Kick-off: desktop force-feedback device

A company that runs simulator rooms for surgical training needs a force-feedback device for its desks. The trainee holds a grip. The device reads where the hand is and pushes back in three directions, while the grip keeps its attitude. The company runs the devices itself, up to eight hours a day, and its own technicians repair them with hand tools. We will build 150 a year.

What it must do:
- let the hand move through a cylinder 160 mm across and 110 mm deep, front to back
- push with 12 N continuously, in any direction, throughout that space
- read position in steps under 0.02 mm, and make a simulated wall feel like 10 N/mm or stiffer
- follow the hand with little drag when the forces are off
- find the same zero at each start, within 0.25 mm, without tools
- survive a 30 N shove against any end of travel
- carry one push button in the grip, which the user can turn 40° either way and which then stays put
- have a button that switches the forces on and off; a broken button lead or a lost supply must also end them

Limits:
- footprint within 350 mm wide by 400 mm deep; the grip may reach past it
- height within 350 mm, moving parts included
- mass under 5 kg
- it stands loose on a dry indoor desk, and must neither tip nor slide under its own push

It takes 24 V from an external 120 W adapter with a 5.5 x 2.1 mm barrel plug, and connects to the host by a USB 2.0 type B socket.

We are a precision machine shop with a small assembly bench. We can have at most three dedicated forming tools made for this product, and one fitter builds each device from start to finish.

---

**What the hand asks for**

The governing load is 12 N at the grip, held for hours. The governing quality is feel: any backlash, drag or moving mass reaches the hand. A 30 N shove against a stop sizes only the stops and the rod eyes' bearings.

**Motors that stay at home**

A serial arm is simple, but two of its three motors ride on moving links. A suitable motor with encoder weighs 272 g, so two of them put 5.3 N of weight on the linkage, nearly half of the force we are to render. A delta linkage keeps all three motors on the frame. Three arms each push a pair of parallel rods, and the three parallelograms hold the platform's attitude.

Hung over the hand, the delta would be too tall: 270 mm to the platform, 82 mm for the grip and 40 mm for plate and housing make 392 mm. I lay it on its side, with its axis 140 mm above the desk. The upper elbow then reaches 140 + 73 + 72 + 9.5 = 295 mm, and the platform, pushed right up, an estimated 305 mm.

**Reach against force**

The arms are 72 mm long and the rods 144 mm. The arms swing from -45° to 90°, and on the axis the platform travels from 156 to 291 mm ahead of the plate. The longest lever between hand and arm is estimated at 94 mm, so 12 N asks 12 x 0.094 = 1.13 N m. The linkage's weight brings that to about 1.28 N m.

The linkage gives the full 160 mm circle only from about 173 to 234 mm ahead. Scaling the linkage up by a tenth would widen it, but would ask about 1.4 N m, more than the drive gives continuously. I keep the force, so for now the ends stay too narrow.

**Fifteen to one without backlash**

The motor gives 0.053 N m per ampere, or 0.09 N m at its rated 1.7 A. Direct drive falls short fourteen times. In a gearbox, 0.1° of play at the arm is 0.16 mm at the hand, eight times the step we must resolve.

A rope drive has no such play. Each arm carries a sector of 60 mm radius, driven by a 7.5 mm capstan. With 0.5 mm rope the ratio is 120.5 / 8 = 15.06, and at 97% efficiency the arm gets 1.32 N m rated and 1.94 N m at 2.5 A. A smaller capstan would bend the rope tighter than 15 diameters.

Two ropes share one helical groove, and one winds on as the other runs off. Each ends in a swaged ball in the capstan, so the drive can't slip. The tail rope takes a turn round a snubber to a 15 N spring. The spring takes up slack while friction holds the load. The ropes carry 36 N at the peak and break at about 180 N.

The encoder gives 4,096 counts a turn. One count moves the hand by at most 94 x 2π / (4,096 x 15.06) = 0.0096 mm.

**Light arms, stiff joints**

The arms are milled from 6061-T6 and hollow, closed by a 2 mm plate. Each overhangs its bracket on a steel shaft in two 8 x 16 x 5 bearings. The shaft is bored, so a lead can pass through the pivot. The bracket's motor seat and bearing bore are cut in one set-up, which keeps their axes parallel.

Rods are 5 mm aluminium tube with 1 mm walls, bonded and pinned to milled eyes. Cross shafts and pivot pins are tempered 420 stainless. Springs preload every bearing pair in the linkage, so that no joint rattles. A cord from a tension spring winds on the upper arm's pulley and carries part of the linkage's weight.

**Ends of travel**

Collars on the arm shafts meet polyurethane sleeves before the ropes run out. Near the axis, the inward stroke ends at the elbows first: a hardened 2.5 mm pin through each elbow shaft meets a stop pin in the arm. With all motors driving into one elbow I estimate 300 N there. The pin then sees 300 x 5.2 / 1.53 = 1,020 MPa, against a yield of about 1,300. A 30 N shove on one elbow, at a lever of 53 mm, also loads the rod eyes' small bearings, 3 mm apart, with 30 x 53 / (2 x 3) = 265 N each. They are rated for about 110 N static, so I expect dents of a micron or two. They keep the eyes light, but larger ones must go in.

**Frame, foot and covers**

A 10 mm aluminium ring plate locates the three drives, with all their holes cut in one set-up. A milled foot, 300 mm wide and 354 mm deep, carries it through a pedestal. The rear pads stand at the very end of the foot, against tipping.

Three identical front covers share one mould and the rear shell takes another, both in ABS. The small closing pieces are cut from sheet or made from nylon powder, with no moulds.

**Zero, grip and switches**

The encoders are incremental, so each start needs a known place. A peg under the platform drops into a hole in the foot, where a magnet seats it and a switch reports it. Peg and hole have 0.15 mm of play.

The ball sits on a stem that turns 45° each way against a friction washer, pressed by a 290 N disc spring. The washer turns with the stem, so twisting the ball can't undo the clamp screw.

The force button toggles a latch, which closes a loop that the current bridges and relays need. If that loop opens, the relays put 2.7 ohm across each motor. At 900° a second a motor makes 12.5 V, so it brakes with 12.5 / 5.2 = 2.4 A.

At rated current and that speed, three motors take 3 x 1.7 x (12.5 + 4.3) = 86 W. A chopper absorbs what a hand feeds back, since the adapter can't.

**Leads that flex**

Two leads run from the platform, one for the grip's button and one for the zero switch. Each is tied to a rod with a loop at both ends, clamped inside an arm, and led through that arm's shaft. Their bending reaches no contact. The short lead from grip to platform has no clamp, and twists when the grip is turned. That twist does reach its contacts, so it must get a tie at each end.

**Building and repair**

The fitter builds each drive on the bench, ropes included, and screws it to the plate on two dowels. Covers, controller, foot, socket panel and rear shell follow, then shafts, platform and rods. Apart from pressed, bonded and soldered joints, it comes apart with hand tools. A new rope is slow work, though: the chain's rods, the shell, the controller and the covers come off before the drive does.

**Check against the brief**

The model that follows has none of the changes I call for. Hand space, drag, the eye bearings, tipping and sliding hold up its release.

- Hand space: missed. The linkage gives the full 160 mm over about 60 of the 110 mm. The free circle shrinks to about 89 mm at the far end and under 20 mm at the near end. Beyond about 210 mm ahead, the peg also meets the foot 72 mm below the axis, so the circle is whole over only about 35 mm. Arms, rods and motors must grow, to sizes still to be worked out within 350 mm and 5 kg, and the axis must rise at least 80 - 72 = 8 mm to free the peg.
- 12 N continuous: to be tested hot. The drive's 1.32 N m stands against an estimated 1.28, a margin of 3%, and only in the space that the linkage reaches.
- Position steps: met, 0.0096 mm against 0.02.
- Wall of 10 N/mm, and drag with the motors idle: to be tested.
- Drag with the button off: missed. The 2.7 ohm resistors hold the hand back with (0.053 x 15.06 / 0.094)² / 5.2 = 14 N at 1 m/s. A further contact must take them out once the arms are at rest.
- Zero: met with the peg seated, 0.15 mm of play and a 0.01 mm step against 0.25. The switch can close up to 0.7 mm too high, so the controller must wait until the peg is down and still.
- 30 N shove: missed at the eye bearings, 265 N against 110; the stops are to be tested.
- Grip: met, 45° each way against 40°, with its button. Its hold is to be tested.
- Forces end with the button, a broken lead or no supply: provided for; to be tested.
- Footprint and height: met as drawn, 300 x 354 mm (394 with the longer tab) against 350 x 400, and about 305 mm (313 with the axis raised) against 350. The height stays open until the larger arms and rods are sized.
- Mass: estimated at 3.9 to 4.4 kg, plus 0.2 for the longer tab, so met as drawn; to be weighed. That leaves 0.4 to 0.9 kg for the larger arms, rods and motors, so it stays open until they are sized.
- Tipping: to be tested. 12 N up and back on the grip at its far end, about 450 mm from the rear pads, is 5.4 N m, and I expect almost no margin backward. The rear pads must move 40 mm back on a longer tab, which at 38 N of weight gains (38 - 12) x 0.04 = 1.0 N m, and the controller must cap the push at 12 N.
- Sliding: missed on a slippery desk, where a sideways 12 N can slew it. The pads must be a softer, grippier rubber, chosen by a pull test on such a desk.
- Eight hours a day: to be tested, for rope life and for the ropes' side pull on the motor bearings.
- Supply: met at rated current, 86 W of 120. At 2.5 A and full speed the motors would ask 3 x 2.5 x (12.5 + 6.3) = 141 W, so the controller must also cap their total.
- Sockets: met, 5.5 x 2.1 mm barrel and USB type B.
- Forming tools: met, two moulds and the sole's cutting die.
- Repair with hand tools: met only down to units that are pressed, bonded or soldered, and slow for ropes. Whether the technicians can work with such units as spares is still to be asked.

design.py (build123d, millimetres) builds the pieces and their assembly, and ends with product, the parts list, where each made piece names the folder of its shop programs. Its other words: bodies: what moves as one, the first standing still; joins: how the copies of a body hold; joints: a tree, each at 0 in the pose drawn; stops: copies that meet at the end of a range; loops: pins that close a linkage; couples: gears, screws, belts and cables; springs: their two ends; cables: drawn only; order: each copy with the way it comes from, and how far; show: about six seconds of the product at work; yearly: how many are made in a year; spec: the ratings, loads, sizes and flows of such a product; drives: what moves each axis; tools: tool points with their payload. Part 1 of 3:

FILE: design.py
"""Desktop delta haptic device: three rope-driven sector arms on an upright ring carry a ball grip."""

import functools
import math

from build123d import *


# Linkage. In a chain's frame t runs along its pivot, r away from the ring's centre and a forward from the ring plate.
AXIS_HEIGHT, CHAINS = 140, 3
PIVOT_R, PIVOT_A = 73, 80
ARM_LENGTH, ROD_LENGTH, ROD_SPACING, PLATFORM_R = 72, 144, 60, 35
# Bumpers end the arms' travel. The workspace lies 160 to 270 ahead of the plate. Pushed home, the elbows fold until their cross pins meet their stop pins:
# on the axis 156 ahead, and in every pose with the rods and their leads over 2.5 mm clear of the covers' boxes.
ARM_TRAVEL = (-45, 90)  # degrees forward of the radial, from the elbow in its cover's bay to the end of the rope
ELBOW_FOLD = 26  # the least angle between an arm and its rods
PLATFORM_AT = (55.5, -233.5, 194.5)

# Foot, about the centre of its ring; angles count from the front toward the left
PAD_HEIGHT, PAD_D, FOOT_THICK, FOOT_AHEAD = 2, 12, 8, 112
FOOT_R, FOOT_OPENING_R, FOOT_BEVEL, FOOT_CORNER = 150, 104, 5.5, 6
TAB_WIDTH, TAB_END, NOTCH_WIDTH, NOTCH_CORNER = 200, 204, 128, 4
CONTROL_R, BUTTON_ANGLE, LAMP_ANGLES = 126, 60, (50, 40)
BUTTON_HOLE, LAMP_HOLE, PEG_HOLE, SMALL_SINK = 8.2, 3.2, 3.1, 4.6
PAD_R, PAD_ANGLES, REAR_PAD = 138, (-100, -25, 25, 100), (84, 197)  # the rear pads stand at the end of the tab, against tipping back
FOOT_BOARD_SPAN, FOOT_BOARD_WIDTH, FOOT_BOARD_THICK = (35.5, 70), 15, 0.8
FOOT_BOARD_SEAT, FOOT_POCKET_DEPTH, FOOT_POCKETS = 2.5, 6.5, ((41.5, 50), (60, 64))
FOOT_BOARD_SCREWS = ((35.5, 0), (55, 0), (70, 5.2))  # angle, offset outward
CHANNEL_WIDTH, CHANNEL_DEPTH, CHANNEL_TURN, CHANNEL_BEND, CHANNEL_Y = 6, 5.2, 120, 20, 123
RISER, RISER_D = (-24, 137), 14  # the lead's plug passes through it
SOLE_START, SOLE_RADII, SOLE_STRIP, SOLE_THICK = 17, (112, 148), 18, 1
MAGNET, MAGNET_GAP = (6, 3), 0.3  # under the calibration hole: it holds the peg down with about 1.5 N against the switch's 0.5 N

# Ring plate, pedestal, rear shell and socket panel
RING_R, OPENING_R, PLATE_THICK, LEG_WIDTH = 125, 50, 10, 120
LEG_DROP = AXIS_HEIGHT - PAD_HEIGHT - FOOT_THICK
SHELL_SCREW_R, LEG_SCREW_X, LEG_SCREW_RISE = 112, (-49, -12, 12, 49), 10.5
SLOT_R, SLOT_WIDTH, SLOT_SPAN = 112, 10, (77, 91)  # the leads' way through the plate
COVER_SCREWS, SPACERS = ((113, 28), (61, 64), (90, 106)), ((96, 36), (70, 95))  # radius, angle from the arm
SHELL_DEPTH, SHELL_WALL, SHELL_REAR_RADII, SHELL_EDGE = 30, 2.5, (54, 117), 2.5
PILLAR_FLATS, PILLAR_THREAD, SHELL_PILLAR, SHELL_PAD_D = 5, 6, 27, 5.6  # the screws in the plate's face hold three pillars, and the shell is screwed to these from behind
PEDESTAL_WIDTH, PEDESTAL_HEIGHT, PEDESTAL_WEB, WELL_WIDTH = 110, 17, 7, 84
PEDESTAL_DEPTH = SHELL_DEPTH
PEDESTAL_SCREWS = [(side * 49.5, 17) for side in (-1, 1)]
PANEL_HEIGHT, PANEL_THICK, PANEL_PLAY, PANEL_SCREW, SOCKET_RISE = 32, 2, 0.4, (49.5, 13), 17
JACK_X, ROCKER_X, USB_X, USB_EARS = 33, 10, -22, 26
BOSS_D, INSERT_D, INSERT_LENGTH, COVER_PILLAR, DRAFT, SKIRT_GAP = 6.4, 4, 5, 22, 0.6, 0.3

# Controller
BOARD_RADII, BOARD_THICK, SPACER_LENGTH, SPACER_FLATS, ACCESS_D = (60, 105), 1.6, 8, 5.5, 7
SOCKET_R, SOCKET_DEPTH, SOCKET_HEIGHT, SOCKET_PITCH = 96, 13.5, 6.1, 2.5  # JST XH
MOTOR_SOCKET, ENCODER_SOCKET, SWITCH_SOCKET = 76.5, 84, 91.5  # degrees from the arm
SOCKET_ENDS = 2.4  # what a socket is wider than its ways
SUPPLY_R, SUPPLY_PLUG, SUPPLY_PITCH, SUPPLY_PINS = 92.5, (21, 8.6, 10.5), 3.96, (84, 1.7)  # JST VH; its pins' radius and holes
FOOT_SOCKET, SUPPLY_SOCKET, USB_SOCKET = 164, 233, 140  # degrees from the top

# Front covers
COVER_WALL, CROWN_WALL, COVER_EDGE, SEAM_EDGE, ARM_GAP = 1.8, 2.5, 2.5, 1, 6
CROWN = ((51, 40), (99, 35.6), (123.5, 29.5))  # radius, height
NOTCH_R, NOTCH_ANGLE = 100, 21
BOX_HEIGHT, BOX_TOP_RADII, BOX_FLANK = 94.5, (65, 91), (14.5, 11)
CAPSTAN_SLOT = 12  # in a cover's end, for the next drive's capstan
GUARD_HEIGHT, GUARD_SCREW_R, GUARD_PLAY, BLANK_THICK = 20, 88, 0.4, 1.5

# Drive
BRACKET_T, BRACKET_RELIEF_T, BRACKET_TIP_R = (7.5, 22), 9.5, 9.5
BRACKET_ROOT, BRACKET_ROOT_LENGTH, BRACKET_FEET = 38, 33, (41, 12)
BRACKET_SCREWS, BRACKET_DOWELS = ((11.5, 17.5), (18, -17.5)), ((18.5, 17.5), (11, -17.5))  # t, r from the pivot
BRACKET_DOWEL_HOLE = 3.05  # the dowels are tight in the ring plate and slip into the bracket
BLANK_SCREWS = ((4, -26), (-4, -38))
MOTOR_BACK, MOTOR_D, MOTOR_LENGTH, MOTOR_T, ENCODER_D, ENCODER_LENGTH = 64.4, 30, 68, 10.5, 22, 9
MOTOR_SHAFT_D, MOTOR_FLAT, MOTOR_PILOT_D, MOTOR_SCREW_R = 4, 0.5, 12, 9.5
MOTOR_RELIEF, MOTOR_RELIEF_DEPTH = 17, 1  # room under the motor in bracket and plate
# 12 N at the grip, on the linkage's longest lever of 94 mm and with its weight, asks 1.28 N m of an arm.
MOTOR_CONSTANT, MOTOR_OHMS, RATED_AMPS, PEAK_AMPS, EFFICIENCY = 0.053, 2.5, 1.7, 2.5, 0.97  # N m an ampere
ARM_SPEED = 900  # degrees a second
DAMPING_OHMS = 2.7  # across a motor that is cut off: at top speed it brakes with 2.4 A, under its peak
CAPSTAN_D, CAPSTAN_T, CAPSTAN_HUB_D, CAPSTAN_HUB_END, CAPSTAN_SCREW_T = 7.5, (-13, 7.4), 8.4, -6.5, -9.5  # its diameter is the groove's floor; the arm's rim passes beside the hub
GROOVE_T, GROOVE_DEPTH, GROOVE_FLOOR, GROOVE_ANGLE = (-2.3, 4.3), 0.18, 0.3, 60  # the rope lies on the floor between flanks that just clear it, as in a round groove
# Each drive has two ropes of 7 x 49 stainless, which break at about 180 N and are nowhere bent tighter than 15 diameters where they move or carry the load.
# Each ends in a swaged ball in the capstan, behind two dead turns, so the drive can't slip. One winds into the groove that the other leaves; the rim, 0.47 from the crests, keeps them in it.
# They rest at 19 N, and carry 30 and 8 N at rated torque, 36 and 3 N at the peak.
ROPE_D, ROPE_PITCH, ROPE_GAP, ROPE_BEND = 0.5, 0.6, 2, 4  # ROPE_GAP: turns of the groove between the two ropes
ROPE_BALL, BALL_POCKET, POCKET_STEP, ROPE_SLIT = 1.6, 1.7, 1.3, (0.6, 2.55)  # the pockets lie a step beyond the groove; the slit's width and floor
ARM_BEARING, HUB_BEARING, EYE_BEARING = (8, 16, 5, 18, 1.1), (5, 11, 4, 12.6, 0.8), (3, 7, 2, 8.1, 0.5)  # bore, outside, width, flange, its width
SLIP, PRESS, DRIVEN, KNURLED, TIGHT = 0.01, 0.02, 0.03, 0.08, 0.01  # TIGHT: N7 seats of the bearings
LEAD_IN, GROMMET_BORE = 0.3, 3.2
SHAFT_FLANGE_D, SHAFT_SCREW_R, SHAFT_SCREW_ANGLES, SHAFT_BORE, SHAFT_HEX, HEX_PLAY = 17, 6.2, (30, 150, 270), 4.2, 7, 0.04
COLLAR_D, COLLAR_WIDTH, COLLAR_SCREW_ANGLE, FINGER_REACH, FINGER_HEEL, WASHER_THICK = 15, 5, 60, 13.4, (11.8, 3), 0.5
BUMPER_R, BUMPER_D, BUMPER_LENGTH = 12.5, 9, 5.4
BUMPER_PIN, BUMPER_COLLAR, BUMPER_HEAD = (4, 9), (6.4, 1.3), (5.4, 0.9)  # diameter, length
PULLEY_GROOVE_D, PULLEY_WIDTH, CORD_GROOVE, PULLEY_FLANGE, CORD_D, CORD_ANCHOR = 13, 4.5, 1.5, 1, 0.5, 120
POST_R, POST_HEIGHT, POST_EYE = 47, 4, 1.5
HOOK_REACH, HOOK_TIP, HOOK_TURN = 2.9, 65, 105  # from the post's eye to the centre of the hook in it; degrees that the hook goes on past the eye, and that it is turned to hook it in
GRAVITY_SPRING = (7, 0.9, 46)  # outside, wire, between the hooks' centres; at full stretch it ends 4 mm short of the bumper
EYELET_D, EYELET_HOLE, EYELET_THICK, EYELET_REACH = 6, 3.7, 0.8, 6.5
SHAFT_SEAT_T = BRACKET_RELIEF_T - ARM_BEARING[4]
WASHER_T = BRACKET_T[1] + ARM_BEARING[4]
COLLAR_T = WASHER_T + WASHER_THICK
CORD_T = COLLAR_T + COLLAR_WIDTH + PULLEY_WIDTH - PULLEY_FLANGE - CORD_GROOVE / 2

# Arm, about its pivot: x toward the elbow, y forward, z along t
SECTOR_R, ARM_T, SIDE_PLATE_THICK, HUB_R, HUB_LENGTH, NECK_R = 60, (-3, 5), 2, 9.5, 16, 6
ARM_FRONT, ARM_LIP, LIP_PLAY = 12.5, 1, 0.3  # the straight edge, ahead of the pivot, and the lip that the side plate lies behind
ARM_LEAN = math.degrees(math.asin((ARM_FRONT - HUB_R) / ARM_LENGTH))
ARM_WALL, ARM_FLOOR, ARM_BOSS_R, ARM_POST_D, TAIL_WINDOW, HORN_FLAT = 2.5, 2, 3.5, 3.5, 9.4, 1.5
SIDE_SCREW_R, SIDE_SCREW_ANGLES, WINDOW_ANGLE, WINDOW_WIDTH = 53, (0, -90, -180), -16.5, 10
# The head rope is hooked on a post. The tail rope takes a turn round the snubber on its way to a 15 N spring: with the horn that is 485 degrees, which at a friction of 0.2
# let the spring take up slack whenever the rope falls to 3 N, and hold it fast up to 80 N.
ROPE_POST, SPRING_POST, SNUBBER, ROPE_SPRING = (28, -28), (12, -36), (-40, -10), (5.5, 0.7, 39)
POST_GROOVE = (2.5, 1.1)  # for the eyelet and the spring's hook: diameter and width
LEAD_PLUG, ARM_PLUG_AT = (10, 3.9, 5.6), (29, 2)  # JST PH, wire to wire; along the window and across it
CLAMP_AT, CLAMP_SIZE, CLAMP_CORNER, CLAMP_THICK, CLAMP_SCREW, CLAMP_THREAD = (43, 2), (6, 14), 1.5, 2, 4, 3.6
CLAMP_SEAT, LEAD_SLOT = 0, (2.5, 2)  # the top of the clamp's bed, and the slot in it, in which the lead is squeezed by 0.4
ELBOW_HUB_T, PLATFORM_HUB_T = (ARM_T[1] - HUB_LENGTH, ARM_T[1]), (-HUB_LENGTH / 2, HUB_LENGTH / 2)
# Off the axis one elbow ends the inward stroke alone, so its solid cross pin and its stop pin bear the whole of a shove that slides the device over the desk.
ELBOW_STOP_D, ELBOW_STOP_LENGTH = 2, 10
STOP_PIN_R, STOP_PIN_D, STOP_PIN_LENGTH, STOP_PIN_PROUD, PLATFORM_STOP_ANGLE = 8, 1.5, 8, 4, -55  # on the platform they keep a cross shaft from turning over
SHAFT_START, SHAFT_END = ARM_T[1] - ARM_FLOOR, COLLAR_T + COLLAR_WIDTH
RATIO = (2 * SECTOR_R + ROPE_D) / (CAPSTAN_D + ROPE_D)
ROPE_CROSS = math.degrees(math.acos((SECTOR_R + CAPSTAN_D / 2 + ROPE_D) / MOTOR_BACK))  # how far from the line of centres a rope leaves the rim

# Parallelograms
CROSS_D, CROSS_LENGTH, CROSS_FLAT, CROSS_ROUND = 5, 66, 1, 37
CROSS_PIN_D, CROSS_PIN_LENGTH, CORNER_PIN_D = 2.5, 12, 2.5
ELBOW_STOP_ANGLE = math.degrees(math.asin((CROSS_PIN_D + ELBOW_STOP_D) / 2 / STOP_PIN_R)) - 90 - ELBOW_FOLD
CORNER_TIP, CORNER_NECK, CORNER_SLOT = 2.3, 1, (1, 0.7)  # the corner pins screw into the shafts
CORNER_RELIEF = (2.9, 1.2)  # a counterbore in the flat clears the pin's neck and the run-out of its thread
HUB_SHIM = (5, 7, 0.3)  # keeps the cross pin off the bearing's outer ring
HUB_SPRING, EYE_SPRING = (6.8, 0.8, 4.5), (4.2, 0.45, 2.5)  # outside, wire, fitted length
HUB_CLIP, EYE_CLIP = (4, 9, 0.7), (2.3, 6, 0.6)  # DIN 6799 groove, outside, thickness
EYE_D, EYE_THICK, EYE_EDGE, EYE_OFFSET, EYE_NECK, EYE_NECK_WIDTH, EYE_BLEND = 13, 5, 1.5, 4.3, 11, 5.6, 4
ROD_D, ROD_PIN_D, ROD_PINS = 5, 1, (7.8, 13)
ROD_WALL, DOWEL_D, DOWEL_LENGTH, DOWEL_START, DOWEL_HOLE_START, GLUE_PLAY, ROD_SEAT = 1, 3, 12, 6.2, 5.8, 0.05, 8
ROD_TUBE = ROD_LENGTH - 2 * EYE_NECK  # the eyes butt on the tube's faced ends, and two pins through each dowel keep them parallel

# Platform, about its centre in the plane of its shafts
PLATFORM_THICK, PLATFORM_REACH, PLATFORM_SCREW, GRIP_SCREWS = 3, 27.7, (5, 21.7), (-5, -15)
HUB_TAIL = (17, 5)  # its inner radius and thickness
PLATFORM_EDGE = HUB_LENGTH / 2 * math.sin(math.radians(60)) + PLATFORM_REACH / 2
GRIP_WIDTH, GRIP_TAB, GRIP_STRIP, GRIP_ANGLE, PEG_SEAT, PEG_SEAT_WIDTH = 17, 3, 6.5, 45, 27, 7.4
BALL_D, BALL_AHEAD, STEM_D = 50, 56.5, 17
STEM_SPIGOT_D, STEM_BORE, STEM_SHANK, BALL_BORE_PAST, GRIP_BUTTON_D, GRIP_BUTTON_SEAT = 10, 4, (8, 18), 4, 10, 12
SWIVEL, SWIVEL_PIN_R, SWIVEL_PIN_PROUD, SWIVEL_SLOT = 45, 6.8, 2.5, 2  # degrees each way
KNOB_D, KNOB_THICK, FRICTION_WASHER = 19, 3, (13, 1.5)
SPIGOT_FLATS, SPIGOT_PROUD, FLATS_LENGTH = 8, 1.1, 1.4  # they turn the washer, and so the screw, with the stem
DISC_SPRING = (6.2, 12.5, 0.6)  # DIN 2093 B 12.5, as fitted
PEG_D, PEG_AHEAD, PEG_DROP, PEG_TIP = 7, 5.5, 54, (3, 4)
KNOB_THREAD, KNOB_RELIEF, KNOB_BORE, KNOB_FLARE = (6, 12), (0.7, 2.7), 3, 1.2
PEG_SPIGOT, PEG_PLAY, PEG_NOTCH, PEG_FLAT = (5, 4.4), 0.03, (2, 2.2, 3), 2.7  # the notch: off the axis, up the spigot, wide
GRIP_PLUG_AT, PEG_TIE_DROP = (5.3, -15), 9  # a tie holds both leads to the peg's flat, this far below its seat
MICROSWITCH, MICROSWITCH_SCREWS, PLUNGER, SWITCH_LIFT = (6.5, 9.5, 3), (3, 7), 1, 0.3
BALL_RISE = (BALL_AHEAD - HUB_R + PLATFORM_EDGE) * math.sin(math.radians(GRIP_ANGLE))
TAB_LENGTH = (BALL_AHEAD - HUB_R - PLATFORM_EDGE) * math.cos(math.radians(GRIP_ANGLE))
BALL_SEAT = math.sqrt(BALL_D**2 - STEM_D**2) / 2
KNOB_DROP = GRIP_TAB + FRICTION_WASHER[1] + DISC_SPRING[2]
STRIP_BACK = HUB_R - PLATFORM_THICK - GRIP_STRIP
LEAD_D, TIE_AT, TIE_WIDTH, TIE_THICK = 2.4, 19, 2.5, 0.7
SHEATH_END = 4

# Metric screws by diameter: pitch, clearance hole, hexagon key
PITCH = {1.6: 0.35, 2: 0.4, 2.5: 0.45, 3: 0.5, 4: 0.7, 5: 0.8, 6: 1}
CLEAR = {1.6: 1.8, 2: 2.4, 2.5: 2.9, 3: 3.4, 4: 4.5, 5: 5.5}
KEY = {1.6: 1.5, 2: 1.3, 2.5: 1.5, 3: 2, 4: 2.5, 5: 3}
SINK = 2.24  # ISO 10642 head over thread diameter
BASE = (Align.CENTER, Align.CENTER, Align.MIN)
HANG = (Align.CENTER, Align.CENTER, Align.MAX)


def polar(radius, angle):
    return radius * math.cos(math.radians(angle)), radius * math.sin(math.radians(angle))


def on_ring(radius, angle):
    """A place on the ring plate, clockwise from a chain's arm."""
    return polar(radius, 90 - angle)


def on_foot(radius, angle):
    return polar(radius, -90 - angle)


def thrice(points):
    """The places of one chain, repeated for all three."""
    return [polar(math.hypot(x, y), math.degrees(math.atan2(y, x)) + 360 / CHAINS * k) for k in range(CHAINS) for x, y in points]


def section(*points):
    """A half section (radius, z), to be revolved about Z."""
    return Face(Wire.make_polygon([(r, 0, z) for r, z in points]))


def arc_slot(radius, span, width, place):
    """A slot with round ends along an arc of the foot or the ring."""
    with BuildSketch() as slot:
        SlotArc(Edge.make_three_point_arc(*(place(radius, a) for a in (span[0], sum(span) / 2, span[1]))), width)
    return slot.sketch


def near(shapes, *points):
    """For each point, the edge or vertex nearest to it."""
    return [shapes.sort_by_distance(p)[0] for p in points]


# ---------------------------------------------------------------- foot and housing
def foot_outline():
    with BuildSketch() as outline:
        Circle(FOOT_R)
        Rectangle(TAB_WIDTH, TAB_END, align=(Align.CENTER, Align.MIN))
        fillet(outline.vertices().filter_by(lambda v: v.Y > 1), FOOT_CORNER)
    return outline.sketch


def foot_notch():
    with BuildSketch() as notch:
        with Locations((0, FOOT_AHEAD)):
            RectangleRounded(NOTCH_WIDTH, FOOT_AHEAD / 2, NOTCH_CORNER, align=(Align.CENTER, Align.MAX))
    return notch.sketch


def channel_line():
    """The wire channel under the foot: from the button board along the ring, then behind the notch to the riser."""
    start, turn = FOOT_POCKETS[1][1], on_foot(CONTROL_R, CHANNEL_TURN)
    corner = (turn[0] + (CHANNEL_Y - turn[1]) / math.tan(math.radians(180 - CHANNEL_TURN)), CHANNEL_Y)
    with BuildLine() as line:
        ThreePointArc(*(on_foot(CONTROL_R, a) for a in (start, (start + CHANNEL_TURN) / 2, CHANNEL_TURN)))
        FilletPolyline(turn, corner, (RISER[0] - RISER[1] + CHANNEL_Y, CHANNEL_Y), RISER, radius=CHANNEL_BEND)
    return line.wires()[0]


def foot_pockets():
    """Room for the lamps, and for the button and its lead; the board is screwed to the land between them."""
    return [arc_slot(CONTROL_R, span, FOOT_BOARD_WIDTH - 2, on_foot) for span in FOOT_POCKETS]


def make_foot():
    with BuildPart() as foot:
        extrude(foot_outline(), FOOT_THICK)
        Cylinder(FOOT_OPENING_R, FOOT_THICK, align=BASE, mode=Mode.SUBTRACT)
        chamfer(foot.edges().group_by(Axis.Z)[-1], FOOT_BEVEL)
        extrude(foot_notch(), FOOT_THICK, mode=Mode.SUBTRACT)
        extrude(arc_slot(CONTROL_R, FOOT_BOARD_SPAN, FOOT_BOARD_WIDTH + 1, on_foot), FOOT_BOARD_SEAT, dir=(0, 0, 1), mode=Mode.SUBTRACT)
        for pocket in foot_pockets():
            extrude(pocket, FOOT_POCKET_DEPTH, dir=(0, 0, 1), mode=Mode.SUBTRACT)
        extrude(channel_outline(), CHANNEL_DEPTH, dir=(0, 0, 1), mode=Mode.SUBTRACT)
        with Locations(Plane.XY.offset(FOOT_THICK)):
            with Locations(on_foot(CONTROL_R, BUTTON_ANGLE)):
                CounterSinkHole(BUTTON_HOLE / 2, BUTTON_HOLE / 2 + 0.4, counter_sink_angle=90)
            with Locations(*(on_foot(CONTROL_R, a) for a in LAMP_ANGLES)):
                CounterSinkHole(LAMP_HOLE / 2, SMALL_SINK / 2, counter_sink_angle=90)
            with Locations(on_foot(CONTROL_R, 0)):
                CounterSinkHole(PEG_HOLE / 2, SMALL_SINK / 2, counter_sink_angle=90)
            with Locations(RISER):
                Hole(RISER_D / 2)
        with Locations(*(Pos(*p) * Rot(180, 0, 0) for p in foot_screws())):
            CounterSinkHole(CLEAR[5] / 2, SINK * 5 / 2, counter_sink_angle=90)
        with Locations(*((*p, FOOT_BOARD_SEAT) for p in foot_board_screws())):
            Cylinder(1, 3.8, align=BASE, mode=Mode.SUBTRACT)
        with Locations(on_foot(CONTROL_R, 0)):
            Cylinder(MAGNET[0] / 2 + 0.05, magnet_seat(), align=BASE, mode=Mode.SUBTRACT)
    return foot.part


def magnet_seat():
    return FOOT_THICK - PEG_TIP[1] - MAGNET_GAP


def channel_outline(width=CHANNEL_WIDTH):
    with BuildSketch() as outline:
        SlotArc(channel_line(), width)
    return outline.sketch


def foot_screws():
    return [(x, FOOT_AHEAD + PLATE_THICK + y) for x, y in PEDESTAL_SCREWS]


def foot_board_screws():
    return [on_foot(CONTROL_R + side, a) for a, side in FOOT_BOARD_SCREWS]


def pads():
    return [on_foot(PAD_R, a) for a in PAD_ANGLES] + [(side * REAR_PAD[0], REAR_PAD[1]) for side in (-1, 1)]


def sole_outline():
    """The self-adhesive strip that closes the board's pocket and the wire channel."""
    inner, outer = SOLE_RADII
    with BuildSketch() as outline:
        with BuildLine():
            for radius in SOLE_RADII:
                ThreePointArc(*(on_foot(radius, a) for a in (SOLE_START, 90, CHANNEL_TURN - 10)))
            for angle in (SOLE_START, CHANNEL_TURN - 10):
                Line(on_foot(outer, angle), on_foot(inner, angle))
        make_face()
        add(channel_outline(SOLE_STRIP))
        with Locations(*pads()):
            Circle(PAD_D / 2 + 1, mode=Mode.SUBTRACT)
    return outline.sketch


def make_sole():
    with BuildPart() as sole:
        extrude(sole_outline(), SOLE_THICK, dir=(0, 0, 1))
    return sole.part


def ring_outline():
    with BuildSketch() as outline:
        Circle(RING_R)
        Rectangle(LEG_WIDTH, LEG_DROP, align=(Align.CENTER, Align.MAX))
        fillet(outline.vertices().filter_by(lambda v: -LEG_DROP + 1 < v.Y < -1), 4.5)
    return outline.sketch


def ring_holes():
    """The ring plate's holes, by their use."""
    return {
        "shell": thrice([(0, SHELL_SCREW_R)]),
        "leg": [(x, LEG_SCREW_RISE - LEG_DROP) for x in LEG_SCREW_X],
        "bracket": thrice([(t, PIVOT_R + r) for t, r in BRACKET_SCREWS]),
        "dowel": thrice([(t, PIVOT_R + r) for t, r in BRACKET_DOWELS]),
        "cover": thrice([on_ring(*p) for p in COVER_SCREWS]),
        "tapped": thrice([*(on_ring(*p) for p in SPACERS), (0, GUARD_SCREW_R)]) + [(CORD_T, POST_R)],
    }


def lead_slots():
    return [Rot(0, 0, 360 / CHAINS * k) * arc_slot(SLOT_R, SLOT_SPAN, SLOT_WIDTH, on_ring) for k in range(CHAINS)]


def motor_reliefs():
    start, end = MOTOR_T - 4, MOTOR_T + MOTOR_LENGTH + 4
    with BuildSketch() as reliefs:
        with Locations(*(Rot(0, 0, 360 / CHAINS * k) * Pos((start + end) / 2, PIVOT_R) for k in range(CHAINS))):
            RectangleRounded(end - start, MOTOR_RELIEF - 5, 3.5)
    return reliefs.sketch


def make_ring_plate():
    holes = ring_holes()
    with BuildPart() as plate:
        extrude(ring_outline(), -PLATE_THICK)
        Hole(OPENING_R)
        for slot in lead_slots():
            extrude(slot, PLATE_THICK, dir=(0, 0, -1), mode=Mode.SUBTRACT)
        extrude(motor_reliefs(), MOTOR_RELIEF_DEPTH, dir=(0, 0, -1), mode=Mode.SUBTRACT)
        for use, d in (("shell", 3), ("leg", 4)):
            with Locations(*holes[use]):
                CounterSinkHole(CLEAR[d] / 2, SINK * d / 2, counter_sink_angle=90)
        for use, d in (("bracket", CLEAR[4]), ("cover", CLEAR[3]), ("dowel", 3 - PRESS), ("tapped", 3)):
            with Locations(*holes[use]):
                Hole(d / 2)
    return plate.part


def pedestal_outline():
    with BuildSketch() as outline:
        Rectangle(PEDESTAL_WIDTH, PEDESTAL_DEPTH, align=(Align.CENTER, Align.MIN))
        with Locations((0, PEDESTAL_WEB)):
            RectangleRounded(WELL_WIDTH, 2 * PEDESTAL_DEPTH, 5.5, align=(Align.CENTER, Align.MIN), mode=Mode.SUBTRACT)
    return outline.sketch


def make_pedestal():
    """Stands behind the plate's leg; the sockets reach into its well."""
    with BuildPart() as block:
        extrude(pedestal_outline(), PEDESTAL_HEIGHT)
        with Locations(*PEDESTAL_SCREWS):
            Hole(5 / 2)
        for x in LEG_SCREW_X:
            with Locations(Plane.XZ.location * Pos(x, LEG_SCREW_RISE)):
                Cylinder(4 / 2, 10 if abs(x) > WELL_WIDTH / 2 else PEDESTAL_WEB, align=HANG, mode=Mode.SUBTRACT)
        with Locations(*(Pos(side * PANEL_SCREW[0], PEDESTAL_DEPTH, PANEL_SCREW[1]) * Rot(-90, 0, 0) for side in (-1, 1))):
            Cylinder(3 / 2, 7.5, align=HANG, mode=Mode.SUBTRACT)
    return block.part


def shell_body(wall):
    """The dished ring and its skirt, about the ring's centre, from the plate's back face."""
    inner, outer = SHELL_REAR_RADII
    with BuildPart() as body:
        with BuildSketch(Plane.XZ) as profile:
            with BuildLine():
                Polyline((RING_R - wall, 0), (OPENING_R + wall, 0), (inner + wall, wall - SHELL_DEPTH), (outer - wall * 0.6, wall - SHELL_DEPTH))
                TangentArc((RING_R - wall, 0), (outer - wall * 0.6, wall - SHELL_DEPTH), tangent=(-0.02, -1))
            make_face()
            fillet(profile.vertices().group_by(Axis.Y)[0], SHELL_EDGE - wall * 0.6)
        revolve(axis=Axis.Z)
        with BuildSketch():
            with Locations((0, SKIRT_GAP - LEG_DROP)):
                Rectangle(LEG_WIDTH - 2 * wall, LEG_DROP - 90, align=(Align.CENTER, Align.MIN))
        extrude(amount=wall - SHELL_DEPTH, taper=DRAFT)
    return body.part


def shell_skin():
    with BuildPart() as skin:
        add(shell_body(0))
        with Locations(*(Pos(*p, -SHELL_DEPTH) * Rot(180, 0, 0) for p in ring_holes()["shell"])):
            CounterSinkHole(CLEAR[3] / 2, SINK * 3 / 2, SHELL_DEPTH - SHELL_PILLAR, 90)
    return skin.part


def make_rear_shell():
    """It goes on last, over the wired socket panel."""
    with BuildPart() as shell:
        add(shell_skin())
        add(shell_body(SHELL_WALL), mode=Mode.SUBTRACT)
        with BuildSketch(Plane.XY.offset(-SHELL_PILLAR)):
            with Locations(*ring_holes()["shell"]):
                Circle(SHELL_PAD_D / 2)
                Circle(CLEAR[3] / 2, mode=Mode.SUBTRACT)
        extrude(amount=SHELL_PILLAR + SHELL_WALL - SHELL_DEPTH)
        with BuildSketch(Plane.XY.offset(-SHELL_DEPTH)):
            with Locations((0, -LEG_DROP)):
                RectangleRounded(PEDESTAL_WIDTH + 2 * PANEL_PLAY, 2 * (PANEL_HEIGHT + PANEL_PLAY), 2 + PANEL_PLAY)
        extrude(amount=SHELL_WALL, mode=Mode.SUBTRACT)
    return shell.part


def panel_outline():
    with BuildSketch() as outline:
        with Locations((0, SKIRT_GAP)):
            RectangleRounded(PEDESTAL_WIDTH, PANEL_HEIGHT - SKIRT_GAP, 2, align=(Align.CENTER, Align.MIN))
        with Locations(*((side * PANEL_SCREW[0], PANEL_SCREW[1]) for side in (-1, 1)), *((USB_X + side * USB_EARS / 2, SOCKET_RISE) for side in (-1, 1))):
            Circle(CLEAR[3] / 2, mode=Mode.SUBTRACT)
        with Locations((JACK_X, SOCKET_RISE)):
            Circle(8.2 / 2, mode=Mode.SUBTRACT)  # 5.5 x 2.1 barrel socket, M8
        with Locations((ROCKER_X, SOCKET_RISE)):
            Rectangle(19.2, 12.9, mode=Mode.SUBTRACT)  # standard 19 x 13 rocker switch
        with Locations((USB_X, SOCKET_RISE)):
            RectangleRounded(12.6, 11.6, 0.5, mode=Mode.SUBTRACT)  # USB 2.0 type B
    return outline.sketch


def make_socket_panel():
    with BuildPart() as panel:
        extrude(panel_outline(), PANEL_THICK)
    return panel.part


def board_outline():
    """As seen from the rear; the front covers' screws come out through it."""
    with BuildSketch() as outline:
        Circle(BOARD_RADII[1])
        Circle(BOARD_RADII[0], mode=Mode.SUBTRACT)
        with Locations(*((-x, y) for x, y in ring_holes()["cover"])):
            Circle(ACCESS_D / 2, mode=Mode.SUBTRACT)
    return outline.sketch


def board_screws():
    """As seen from the rear."""
    return [(-x, y) for x, y in thrice([on_ring(*p) for p in SPACERS])]


def make_controller_board():
    with BuildPart() as board:
        extrude(board_outline(), BOARD_THICK)
        with Locations(*board_screws()):
            Hole(3.2 / 2)
        with Locations(*(Rot(0, 0, 90 + SUPPLY_SOCKET) * Pos(SUPPLY_PINS[0], side * SUPPLY_PITCH / 2) for side in (-1, 1))):
            Hole(SUPPLY_PINS[1] / 2)
    return board.part


def make_button_board():
    with BuildPart() as board:
        extrude(arc_slot(CONTROL_R, FOOT_BOARD_SPAN, FOOT_BOARD_WIDTH, on_foot), FOOT_BOARD_THICK, dir=(0, 0, 1))
        with Locations(*foot_board_screws()):
            Hole(2.2 / 2)
    return board.part


# ---------------------------------------------------------------- front covers, in their chain's frame
def crown_section(wall):
    """Half section of the crowned ring that the three covers are cut from."""
    (inner, middle, outer), top = CROWN, CROWN_WALL if wall else 0
    with BuildSketch(Plane.XZ) as profile:
        with BuildLine():
            ThreePointArc((inner[0] + wall, inner[1] - top), (middle[0], middle[1] - top), (outer[0] - wall, outer[1] - top * 0.8))
            Polyline((outer[0] - wall, outer[1] - top * 0.8), (RING_R - wall, 0), (OPENING_R + wall, 0), (inner[0] + wall, inner[1] - top))
        make_face()
        fillet(profile.vertices().sort_by(Axis.Y)[-1], COVER_EDGE - wall * 0.8)
    return profile.sketch


def box_section(wall):
    """Half section of the raised box over bracket and pivot; its inner foot is buried in the crown."""
    (inner, outer), (root, height) = BOX_TOP_RADII, CROWN[0]
    with BuildSketch(Plane.XZ) as profile:
        with BuildLine():
            Polyline((NOTCH_R - wall, 0), (inner, 0), (root + wall + 0.4, height - 5), (inner + wall * 0.8, BOX_HEIGHT - wall), (outer - wall * 0.85, BOX_HEIGHT - wall))
            TangentArc((NOTCH_R - wall, 0), (outer - wall * 0.85, BOX_HEIGHT - wall), tangent=(-0.02, 1))
        make_face()
    return profile.sketch


def beside(angle, gap, top=None):
    """The plane at gap clockwise of the radial at angle; with top, it leans to that gap at the box's top."""
    across = Vector(*on_ring(1, angle + 90))
    return Plane(across * gap, z_dir=across - Vector(0, 0, 0 if top is None else (top - gap) / BOX_HEIGHT))


def notch(angle, radius, wall):
    """The bay in the rim that an elbow swings into."""
    with BuildPart() as bay:
        revolve(section((radius - wall, 0), (RING_R + 5, 0), (RING_R + 5, 45), (radius - wall - 2, 45)), Axis.Z)
        split(bisect_by=beside(angle + NOTCH_ANGLE, wall - 1, wall + 2), keep=Keep.BOTTOM)
        split(bisect_by=beside(angle - NOTCH_ANGLE, 1 - wall, -2 - wall), keep=Keep.TOP)
    return bay.part


def raised(edges, height=1):
    """The edges that stand clear of the ring plate."""
    return edges.filter_by(lambda e: (e @ 0.5).Z > height)


@functools.cache
def cover_body(wall):
    """The cover as one solid, or with wall the room inside it."""
    pitch, edge = 360 / CHAINS, COVER_EDGE - wall * 0.8
    lean = BOX_HEIGHT * math.tan(math.radians(DRAFT))
    open_end, far_end = beside(0, ARM_GAP, ARM_GAP + lean), beside(pitch, -ARM_GAP - wall, -ARM_GAP - wall - lean)
    off_ends = lambda e: open_end.to_local_coords(e @ 0.5).Z > 0.1 and far_end.to_local_coords(e @ 0.5).Z < -0.1
    with BuildPart() as box:
        revolve(box_section(wall), Axis.Z)
        split(bisect_by=open_end, keep=Keep.TOP)
        split(bisect_by=beside(NOTCH_ANGLE, BOX_FLANK[0] - wall, BOX_FLANK[1] - wall), keep=Keep.BOTTOM)
        fillet(raised(box.edges(), CROWN[0][1]).filter_by(off_ends), edge)
    with BuildPart() as body:
        revolve(crown_section(wall), Axis.Z)
        split(bisect_by=open_end, keep=Keep.TOP)
        split(bisect_by=far_end, keep=Keep.BOTTOM)
        add([notch(0, NOTCH_R - 9, wall), notch(pitch, NOTCH_R, wall)], mode=Mode.SUBTRACT)
        outside = lambda e: math.hypot((e @ 0.5).X, (e @ 0.5).Y) > NOTCH_R - 6
        upright = lambda e: abs((e % 0.5).Z) > 0.9
        fillet(raised(body.edges()).filter_by(off_ends).filter_by(outside).filter_by(upright), edge + 0.5)
        fillet(near(body.edges(), (*on_ring(CROWN[2][0], pitch / 2), CROWN[2][1])), edge)
        add(box.part)
    return body.part


def cover_skin():
    with BuildPart() as skin:
        add(cover_body(0))
        fillet(near(skin.edges(), (*on_ring(PIVOT_R, 31), CROWN[0][1] - 1.5)), COVER_EDGE)
        fillet(near(skin.edges(), beside(360 / CHAINS, -ARM_GAP).origin + Vector(*on_ring(PIVOT_R, 360 / CHAINS), CROWN[0][1])), SEAM_EDGE)
    return skin.part


def boss(height, slope):
    """A short boss for an insert, cored down to the crown, with its mouth at z = 0; its root leans with the crown."""
    lean, bore, top = math.tan(math.radians(DRAFT)), INSERT_D / 2, height + 2
    with BuildPart() as column:
        revolve(section((bore, 0), (BOSS_D / 2, 0), (BOSS_D / 2 + lean * top, top), (bore - lean * (top - INSERT_LENGTH), top), (bore, INSERT_LENGTH)), Axis.Z)
        split(bisect_by=Plane((0, 0, height), z_dir=(*slope, 1)), keep=Keep.BOTTOM)
    return column.part


def make_front_cover():
    """It stands on its rim and on three pillars."""
    rise = PIVOT_A - MOTOR_BACK
    with BuildPart() as cover:
        add(cover_skin())
        add(cover_body(COVER_WALL), mode=Mode.SUBTRACT)
        for radius, angle in COVER_SCREWS:
            height = CROWN[0][1] - (CROWN[0][1] - CROWN[2][1]) * ((radius - CROWN[0][0]) / (CROWN[2][0] - CROWN[0][0])) ** 1.8
            with Locations((*on_ring(radius, angle), COVER_PILLAR)):
                add(boss(height - CROWN_WALL / 2 - COVER_PILLAR, on_ring((radius - CROWN[0][0]) / 260, angle)))
        with BuildSketch(Plane.YZ.rotated((0, 0, -360 / CHAINS)).offset(-ARM_GAP)):
            with Locations((PIVOT_R, rise)):
                Circle(CAPSTAN_SLOT / 2)
                Trapezoid(CAPSTAN_SLOT + 2 * rise * math.tan(math.radians(DRAFT)), rise, 90 - DRAFT, align=(Align.CENTER, Align.MAX))
        extrude(amount=-COVER_WALL - 1, mode=Mode.SUBTRACT)
    return cover.part


def make_slot_guard():
    """Closes the gap between two covers, under the arm's rim."""
    width = 2 * (ARM_GAP - GUARD_PLAY)
    with BuildPart() as guard:
        Cylinder(NOTCH_R - 0.5, GUARD_HEIGHT, align=BASE)
        Cylinder(OPENING_R + 0.5, GUARD_HEIGHT, align=BASE, mode=Mode.SUBTRACT)
        revolve(section((OPENING_R + 3, 2.5), (NOTCH_R - 3, 2.5), (NOTCH_R - 3, GUARD_HEIGHT), (OPENING_R + 3, GUARD_HEIGHT)), Axis.Z, mode=Mode.SUBTRACT)
        Box(width, RING_R, GUARD_HEIGHT, align=(Align.CENTER, Align.MIN, Align.MIN), mode=Mode.INTERSECT)
        with Locations((0, GUARD_SCREW_R)):
            Hole(CLEAR[3] / 2 + 0.1)
    return guard.part


# ---------------------------------------------------------------- drives, about their pivot: x along r, y along a, z along t
def blank_outline():
    """The plate that closes the box toward the arm."""
    top = BOX_HEIGHT - COVER_WALL - 0.6 - PIVOT_A
    with BuildSketch() as outline:
        Polygon((-18.5, -44), (21.8, -44), (15.4, top), (-6.3, top), align=None)
        Circle(SHAFT_FLANGE_D / 2 + 0.5, mode=Mode.SUBTRACT)
        Rectangle(20, 14, align=(Align.MAX, Align.CENTER), mode=Mode.SUBTRACT)
    return outline.sketch


def make_box_blank():
    with BuildPart() as blank:
        extrude(blank_outline(), BLANK_THICK)
        with Locations(*(Pos(*p) * Rot(180, 0, 0) for p in BLANK_SCREWS)):
            CounterSinkHole(2.2 / 2, SINK, counter_sink_angle=90)
    return blank.part


def bracket_outline():
    root, feet, shoulder = BRACKET_ROOT / 2, BRACKET_FEET[0] / 2, BRACKET_ROOT_LENGTH - PIVOT_A
    with BuildSketch() as outline:
        with BuildLine():
            side = Polyline((0, -PIVOT_A), (feet, -PIVOT_A), (feet, BRACKET_FEET[1] - PIVOT_A), (root, BRACKET_FEET[1] + 5 - PIVOT_A), (root, shoulder), (BRACKET_TIP_R, shoulder + 6), (BRACKET_TIP_R, 0))
            mirror(side, Plane.YZ)
            ThreePointArc((BRACKET_TIP_R, 0), (0, BRACKET_TIP_R), (-BRACKET_TIP_R, 0))
        make_face()
        fillet(outline.vertices().filter_by(lambda v: 1 - PIVOT_A < v.Y < -1), 5.5)
    return outline.sketch


def motor_screws():
    return [(x, y - MOTOR_BACK) for x, y in (polar(MOTOR_SCREW_R, 30 + 120 * k) for k in range(3))]


def make_bracket():
    near_t, far_t = BRACKET_T
    with BuildPart() as bracket:
        extrude(Pos(0, 0, near_t) * bracket_outline(), far_t - near_t, dir=(0, 0, 1))
        with Locations((0, -10, BRACKET_RELIEF_T)):
            Box(BRACKET_ROOT, 20, 5, align=(Align.CENTER, Align.MIN, Align.MAX), mode=Mode.SUBTRACT)
        with Locations((0, 0, far_t)):
            CounterSinkHole((ARM_BEARING[1] - TIGHT) / 2, ARM_BEARING[1] / 2 + LEAD_IN, counter_sink_angle=90)
            with Locations((0, -MOTOR_BACK)):
                CounterBoreHole(MOTOR_PILOT_D / 2, MOTOR_D / 2 + 0.2, far_t - MOTOR_T)
                with Locations((0, -MOTOR_D / 2)):
                    Box(MOTOR_RELIEF, MOTOR_D / 2, far_t - MOTOR_T, align=HANG, mode=Mode.SUBTRACT)
            with Locations((0, -BUMPER_R)):
                Hole(BUMPER_PIN[0] / 2, BUMPER_PIN[1] + 0.7)
        with Locations(*(Pos(*p, near_t) * Rot(180, 0, 0) for p in motor_screws())):
            CounterSinkHole(2.7 / 2, SINK * 2.5 / 2, MOTOR_T - near_t, 90)
        with Locations(*((*p, near_t) for p in BLANK_SCREWS)):
            Cylinder(2 / 2, 6, align=BASE, mode=Mode.SUBTRACT)
        for places, d, depth in ((BRACKET_SCREWS, 4, 8), (BRACKET_DOWELS, BRACKET_DOWEL_HOLE, 6)):
            with Locations(*(Pos(r, -PIVOT_A, t) * Rot(-90, 0, 0) for t, r in places)):
                Cylinder(d / 2, depth, align=BASE, mode=Mode.SUBTRACT)
    return bracket.part


def bumper_pin_section():
    """From the bracket's face: the pressed end below; above, a collar that clears the bearing's flange, and a head that keeps the bumper on."""
    (d, deep), (collar, rise), (head, high), seat = BUMPER_PIN, BUMPER_COLLAR, BUMPER_HEAD, BUMPER_COLLAR[1] + BUMPER_LENGTH
    tight = (d + DRIVEN) / 2
    return [(0, -deep), (tight - 0.2, -deep), (tight, 0.5 - deep), (tight, 0), (collar / 2, 0), (collar / 2, rise), (d / 2, rise), (d / 2, seat), (head / 2, seat), (head / 2, seat + 0.3), (head / 2 - 0.6, seat + high), (0, seat + high)]


def make_bumper_pin():
    with BuildPart() as pin:
        revolve(section(*bumper_pin_section()), Axis.Z)
    return pin.part


def capstan_section():
    """The groove runs out onto the plain drum at both ends."""
    crest, plain, hub, bore = CAPSTAN_D / 2 + GROOVE_DEPTH, CAPSTAN_D / 2 - 0.1, CAPSTAN_HUB_D / 2, MOTOR_SHAFT_D / 2 + 0.005
    (far, close), (low, high) = CAPSTAN_T, GROOVE_T
    return [(bore, far), (hub - 0.4, far), (hub, far + 0.4), (hub, CAPSTAN_HUB_END), (plain, CAPSTAN_HUB_END), (plain, low), (crest, low), (crest, high), (plain, high), (plain, close - 0.4), (plain - 0.4, close), (bore, close)]


def groove_turn():
    """One turn of the rope's groove, from z = 0."""
    r, rise, floor = CAPSTAN_D / 2, GROOVE_DEPTH + 0.03, GROOVE_FLOOR / 2
    mouth = floor + rise * math.tan(math.radians(GROOVE_ANGLE / 2))
    with BuildPart() as turn:
        sweep(section((r, -floor), (r + rise, -mouth), (r + rise, mouth), (r, floor)), Edge.make_helix(ROPE_PITCH, ROPE_PITCH, r), is_frenet=True)
    return turn.part


def ball_pockets():
    """For the head rope's ball and the tail rope's: the side of the drum, and the place along it."""
    return [(1, GROOVE_T[1] + POCKET_STEP), (-1, GROOVE_T[0] - POCKET_STEP)]


def make_capstan():
    """Each ball lies in a radial pocket, on the motor's shaft; its rope leaves by a slit across the pocket."""
    turn = groove_turn()
    with BuildPart() as capstan:
        revolve(section(*capstan_section()), Axis.Z)
        for n in range(-1, round((GROOVE_T[1] - GROOVE_T[0]) / ROPE_PITCH) + 1):
            with Locations(Pos(0, 0, GROOVE_T[0] + n * ROPE_PITCH) * Rot(0, 0, 90)):
                add(turn, mode=Mode.SUBTRACT)
        with Locations(Pos(0, 0, CAPSTAN_SCREW_T) * Rot(0, 90, 0)):
            Cylinder(2.5 / 2, CAPSTAN_D, align=BASE, mode=Mode.SUBTRACT)
        with Locations(*(Pos(0, 0, t) * Rot(0, side * 90, 0) for side, t in ball_pockets())):
            Cylinder(BALL_POCKET / 2, CAPSTAN_D, align=BASE, mode=Mode.SUBTRACT)
            with Locations((0, 0, ROPE_SLIT[1])):
                Box(ROPE_SLIT[0], CAPSTAN_D, CAPSTAN_D, align=BASE, mode=Mode.SUBTRACT)
    return capstan.part


def arm_shaft_section():
    r, flange, bore, start, end = (ARM_BEARING[0] - SLIP) / 2, SHAFT_FLANGE_D / 2, SHAFT_BORE / 2, SHAFT_START, SHAFT_END
    return [(bore + 0.6, start), (r - 0.3, start), (r, start + 0.3), (r, ARM_T[1]), (flange, ARM_T[1]), (flange, SHAFT_SEAT_T - 0.3), (5, SHAFT_SEAT_T - 0.3), (5, SHAFT_SEAT_T),
            (r, SHAFT_SEAT_T), (r, end - 0.4), (r - 0.4, end), (bore + 0.6, end), (bore, end - 0.6), (bore, start + 0.6)]


def hexagon(flats):
    """The shaft's end and the collar's bore, with a flat under the set screw."""
    with BuildSketch() as outline:
        RegularPolygon(flats / 2, 6, major_radius=False, rotation=COLLAR_SCREW_ANGLE - 30)
    return outline.sketch


def make_arm_shaft():
    """Hollow, for the platform's leads."""
    with BuildPart() as shaft:
        revolve(section(*arm_shaft_section()), Axis.Z)
        with Locations(*((*polar(SHAFT_SCREW_R, a), ARM_T[1]) for a in SHAFT_SCREW_ANGLES)):
            Cylinder(2.5 / 2, 4, align=BASE, mode=Mode.SUBTRACT)
        with BuildSketch(Plane.XY.offset(COLLAR_T)):
            Circle(ARM_BEARING[0])
            add(hexagon(SHAFT_HEX - HEX_PLAY), mode=Mode.SUBTRACT)
        extrude(amount=COLLAR_WIDTH, mode=Mode.SUBTRACT)
    return shaft.part

def collar_outline():
    """A hub with two tapered fingers, which meet the bumper at the ends of the arm's travel."""
    past = math.degrees(math.asin(BUMPER_D / 2 / BUMPER_R))
    root = math.degrees(math.atan2(*FINGER_HEEL[::-1]) + math.acos(COLLAR_D / 2 / math.hypot(*FINGER_HEEL)))
    faces = [-90 - ARM_TRAVEL[0] + past, -90 - ARM_TRAVEL[1] - past]
    with BuildSketch() as outline:
        Circle(COLLAR_D / 2)
        for face, side in zip(faces, (1, -1)):
            with Locations(Rot(0, 0, face)):
                Polygon(*[(0, 0), (FINGER_REACH, 0), (FINGER_HEEL[0], side * FINGER_HEEL[1]), polar(COLLAR_D / 2, side * root)][::side], align=None)
        fillet(near(outline.vertices(), *(polar(COLLAR_D / 2, face) for face in faces)), 2.2)
        fillet(near(outline.vertices(), *(polar(FINGER_REACH, face) for face in faces)), 0.4)
    return outline.sketch


def make_stop_collar():
    with BuildPart() as collar:
        extrude(collar_outline(), COLLAR_WIDTH)
        extrude(hexagon(SHAFT_HEX), COLLAR_WIDTH, mode=Mode.SUBTRACT)
        with Locations(Rot(0, 0, COLLAR_SCREW_ANGLE) * Pos(0, 0, COLLAR_WIDTH / 2) * Rot(0, 90, 0)):
            Cylinder(2.5 / 2, COLLAR_D, align=BASE, mode=Mode.SUBTRACT)
    return collar.part


def pulley_section():
    r, root, top = COLLAR_D / 2, PULLEY_GROOVE_D / 2, COLLAR_WIDTH + PULLEY_WIDTH
    low, high = top - PULLEY_FLANGE - CORD_GROOVE, top - PULLEY_FLANGE
    return [(0, COLLAR_WIDTH), (r, COLLAR_WIDTH), (r, low), (root, low), (root, high), (r, high), (r, top), (0, top)]


def make_gravity_pulley():
    """The upper arm's stop collar, with a groove for the balancing cord."""
    with BuildPart() as pulley:
        add(make_stop_collar())
        revolve(section(*pulley_section()), Axis.Z)
        extrude(hexagon(SHAFT_HEX), COLLAR_WIDTH + PULLEY_WIDTH, mode=Mode.SUBTRACT)
        with Locations(Rot(0, 0, CORD_ANCHOR) * Pos(0, 0, CORD_T - COLLAR_T) * Rot(0, 90, 0)):
            Cylinder(1 / 2, COLLAR_D, align=BASE, mode=Mode.SUBTRACT)
    return pulley.part


def post_section():
    return [(0, -6), (1.15, -6), (1.5, -5.65), (1.5, -1.2), (1.15, -1.2), (1.15, 0), (2.5, 0), (2.5, 1.5), (1.5, 1.5), (1.5, POST_HEIGHT + 1.9), (1.2, POST_HEIGHT + 2.2), (0, POST_HEIGHT + 2.2)]


def make_spring_post():
    with BuildPart() as post:
        revolve(section(*post_section()), Axis.Z)
        with Locations(Pos(0, 0, POST_HEIGHT) * Rot(90, 0, 0)):
            Cylinder(POST_EYE / 2, 6, mode=Mode.SUBTRACT)
    return post.part


# ---------------------------------------------------------------- arms
def front_edge(inset=0):
    """The plane of the arm's straight edge, looking inward."""
    return Plane((*polar(ARM_FRONT - inset, 90 - ARM_LEAN), 0), z_dir=(*polar(-1, 90 - ARM_LEAN), 0))


def arm_outline():
    with BuildSketch() as outline:
        Circle(SECTOR_R)
        split(bisect_by=front_edge())
        touch = Vector(*polar(HUB_R, 90 - ARM_LEAN)) + Vector(ARM_LENGTH, 0)
        Polygon((0, -HUB_R), (ARM_LENGTH, -HUB_R), (touch.X, touch.Y), polar(ARM_FRONT, 90 - ARM_LEAN), align=None)
        with Locations((ARM_LENGTH, 0)):
            Circle(HUB_R)
        fillet(near(outline.vertices(), (SECTOR_R, -HUB_R)), NECK_R)
        fillet(near(outline.vertices(), (-SECTOR_R, ARM_FRONT)), 1)
    return outline.sketch


def arm_pocket():
    """The hollow under the side plate, with a window in the rim for each rope."""
    inside = SECTOR_R - ARM_WALL
    with BuildSketch() as pocket:
        Circle(inside)
        with Locations((0, TAIL_WINDOW)):
            Rectangle(SECTOR_R + 5, 10, align=(Align.MAX, Align.MIN))
        split(bisect_by=front_edge(ARM_WALL))
        with Locations(Rot(0, 0, WINDOW_ANGLE)):
            Rectangle(SECTOR_R + 8, WINDOW_WIDTH, align=(Align.MIN, Align.CENTER))
        with Locations(*(Rot(0, 0, a) * Pos(SIDE_SCREW_R + 5, 0) for a in SIDE_SCREW_ANGLES)):
            SlotCenterToCenter(10, 2 * ARM_BOSS_R, mode=Mode.SUBTRACT)
        with Locations((SIDE_SCREW_R - ARM_BOSS_R, 0)):
            Rectangle(20, 20, align=(Align.MIN, Align.MIN), mode=Mode.SUBTRACT)
        with Locations((ARM_BOSS_R - SIDE_SCREW_R, 0)):
            Rectangle(20, TAIL_WINDOW, align=(Align.MAX, Align.MIN), mode=Mode.SUBTRACT)
        with Locations(head_corner()):
            Circle(ROPE_BEND, mode=Mode.SUBTRACT)
            Rectangle(20, ROPE_BEND, align=(Align.MIN, Align.MIN), mode=Mode.SUBTRACT)
        corners = [(side * ARM_BOSS_R, -inside) for side in (-1, 1)] + [(side * inside, -ARM_BOSS_R) for side in (-1, 1)] + [(SIDE_SCREW_R - ARM_BOSS_R, HUB_R)]
        fillet(near(pocket.vertices(), *corners, (head_corner() * Pos(0, -ROPE_BEND)).position), 2.2)
        fillet(near(pocket.vertices(), (ARM_BOSS_R - SIDE_SCREW_R, TAIL_WINDOW)), ROPE_BEND)
        with Locations(ROPE_POST, SPRING_POST):
            Circle(ARM_POST_D / 2, mode=Mode.SUBTRACT)
        with Locations(SNUBBER):
            Circle(ROPE_BEND, mode=Mode.SUBTRACT)
        add(in_window(*CLAMP_AT) * clamp_outline(), mode=Mode.SUBTRACT)
    return pocket.sketch


def in_window(along, across):
    """A place in line with the rim's window; x points out through it."""
    return Rot(0, 0, WINDOW_ANGLE) * Pos(along, across)


def rope_horns():
    """The centres of the two rounds over which the ropes leave the rim."""
    r = SECTOR_R - ROPE_BEND
    return [(r, WINDOW_ANGLE - math.degrees(math.asin((WINDOW_WIDTH / 2 + ROPE_BEND) / r))), (r, -180 - math.degrees(math.asin((TAIL_WINDOW - ROPE_BEND) / r)))]


def head_corner():
    """The centre of the round over which the head rope turns from its window to its post."""
    return Pos(*polar(*rope_horns()[0])) * in_window(-HORN_FLAT, 0)


def clamp_outline():
    with BuildSketch() as outline:
        RectangleRounded(*CLAMP_SIZE, CLAMP_CORNER)
    return outline.sketch


def clamp_screws():
    return [(0, side * CLAMP_SCREW) for side in (-1, 1)]


def plate_recess():
    """What is milled off the arm to take the side plate: all but the lip and the hub."""
    with BuildSketch() as recess:
        Circle(2 * ARM_LENGTH)
        split(bisect_by=front_edge(ARM_LIP))
        with Locations((ARM_LENGTH, 0)):
            Circle(HUB_R, mode=Mode.SUBTRACT)
        with Locations((ARM_LENGTH - HUB_R, 0)):
            Rectangle(2 * ARM_LENGTH, 20, align=(Align.MIN, Align.MIN), mode=Mode.SUBTRACT)
        fillet(near(recess.vertices(), (ARM_LENGTH - HUB_R, HUB_R)), 2.2)
    return recess.sketch


def bearing_seat(ends, size=HUB_BEARING):
    """Half section of the seat for two flanged bearings, between two faces."""
    (low, high), (_, outside, _, flange, deep) = ends, size
    seat, recess = (outside - TIGHT) / 2, flange / 2 + 0.1
    mouth = [(0, 0), (recess, 0), (recess, deep), (seat + LEAD_IN, deep), (seat, deep + LEAD_IN)]
    return section(*((r, low + z) for r, z in mouth), *((r, high - z) for r, z in mouth[::-1]))


def make_arm():
    low, high = ARM_T
    with BuildPart() as arm:
        extrude(Pos(0, 0, ELBOW_HUB_T[0]) * arm_outline(), HUB_LENGTH, dir=(0, 0, 1))
        with BuildSketch(Plane.XY.offset(low - SIDE_PLATE_THICK)):
            Circle(2 * ARM_LENGTH)
            with Locations((ARM_LENGTH, 0)):
                Circle(HUB_R, mode=Mode.SUBTRACT)
        extrude(amount=-HUB_LENGTH, mode=Mode.SUBTRACT)
        extrude(Pos(0, 0, low) * plate_recess(), SIDE_PLATE_THICK, dir=(0, 0, -1), mode=Mode.SUBTRACT)
        extrude(Pos(0, 0, low) * arm_pocket(), high - ARM_FLOOR - low, dir=(0, 0, 1), mode=Mode.SUBTRACT)
        fillet(near(arm.edges().filter_by(Axis.Z), *(polar(SECTOR_R, a + side) for (_, a), side in zip(rope_horns(), (2, -2)))), ROPE_BEND)
        revolve(Pos(ARM_LENGTH, 0) * bearing_seat(ELBOW_HUB_T), Axis((ARM_LENGTH, 0, 0), (0, 0, 1)), mode=Mode.SUBTRACT)
        with Locations((0, 0, high)):
            CounterSinkHole(ARM_BEARING[0] / 2, ARM_BEARING[0] / 2 + LEAD_IN, counter_sink_angle=90)
        with Locations(*(polar(SHAFT_SCREW_R, a) for a in SHAFT_SCREW_ANGLES)):
            Hole(2.7 / 2)
        with Locations(*((*polar(SIDE_SCREW_R, a), low) for a in SIDE_SCREW_ANGLES)):
            Cylinder(2.5 / 2, 5, align=BASE, mode=Mode.SUBTRACT)
        with Locations(Pos(ARM_LENGTH, 0, high) * Pos(*polar(STOP_PIN_R, ELBOW_STOP_ANGLE))):
            Cylinder(ELBOW_STOP_D / 2, ELBOW_STOP_LENGTH - STOP_PIN_PROUD + 1, align=HANG, mode=Mode.SUBTRACT)
        with Locations(in_window(*CLAMP_AT) * Pos(0, 0, CLAMP_SEAT)):
            Box(*CLAMP_SIZE, CLAMP_SEAT - low, align=HANG, mode=Mode.SUBTRACT)
            Box(CLAMP_SIZE[0], *LEAD_SLOT, align=BASE, mode=Mode.SUBTRACT)
            with Locations(*clamp_screws()):
                Cylinder(2 / 2, CLAMP_THREAD, align=BASE, mode=Mode.SUBTRACT)
        with BuildSketch(Plane.XY), Locations(ROPE_POST, SPRING_POST):
            Circle(ARM_POST_D)
            Circle(POST_GROOVE[0] / 2, mode=Mode.SUBTRACT)
        extrude(amount=POST_GROOVE[1] / 2, both=True, mode=Mode.SUBTRACT)
    return arm.part


def make_lead_clamp():
    """A bar that squeezes the flexing lead's sheath into its slot, between the arm's window and the plug."""
    with BuildPart() as clamp:
        extrude(clamp_outline(), CLAMP_THICK)
        with Locations(*(Pos(*p) * Rot(180, 0, 0) for p in clamp_screws())):
            CounterSinkHole(2.2 / 2, SINK, counter_sink_angle=90)
    return clamp.part


def side_plate_outline():
    with BuildSketch() as outline:
        add(arm_outline())
        split(bisect_by=front_edge(ARM_LIP + LIP_PLAY))
        split(bisect_by=Plane.YZ.offset(ARM_LENGTH - HUB_R - LIP_PLAY), keep=Keep.BOTTOM)
        fillet(near(outline.vertices(), (ARM_LENGTH - HUB_R, HUB_R)), 2.5)
    return outline.sketch


def make_side_plate():
    with BuildPart() as plate:
        extrude(side_plate_outline(), SIDE_PLATE_THICK, dir=(0, 0, 1))
        with Locations(*(Pos(*polar(SIDE_SCREW_R, a)) * Rot(180, 0, 0) for a in SIDE_SCREW_ANGLES)):
            CounterSinkHole(CLEAR[2.5] / 2, SINK * 2.5 / 2, counter_sink_angle=90)
    return plate.part


# ---------------------------------------------------------------- parallelograms
def clip_seat(hub):
    """Where the E-clip's groove ends, behind the preload spring."""
    return hub[0] - HUB_SPRING[2]


def cross_pin_at(hub):
    return hub[1] + HUB_SHIM[2] + CROSS_PIN_D / 2
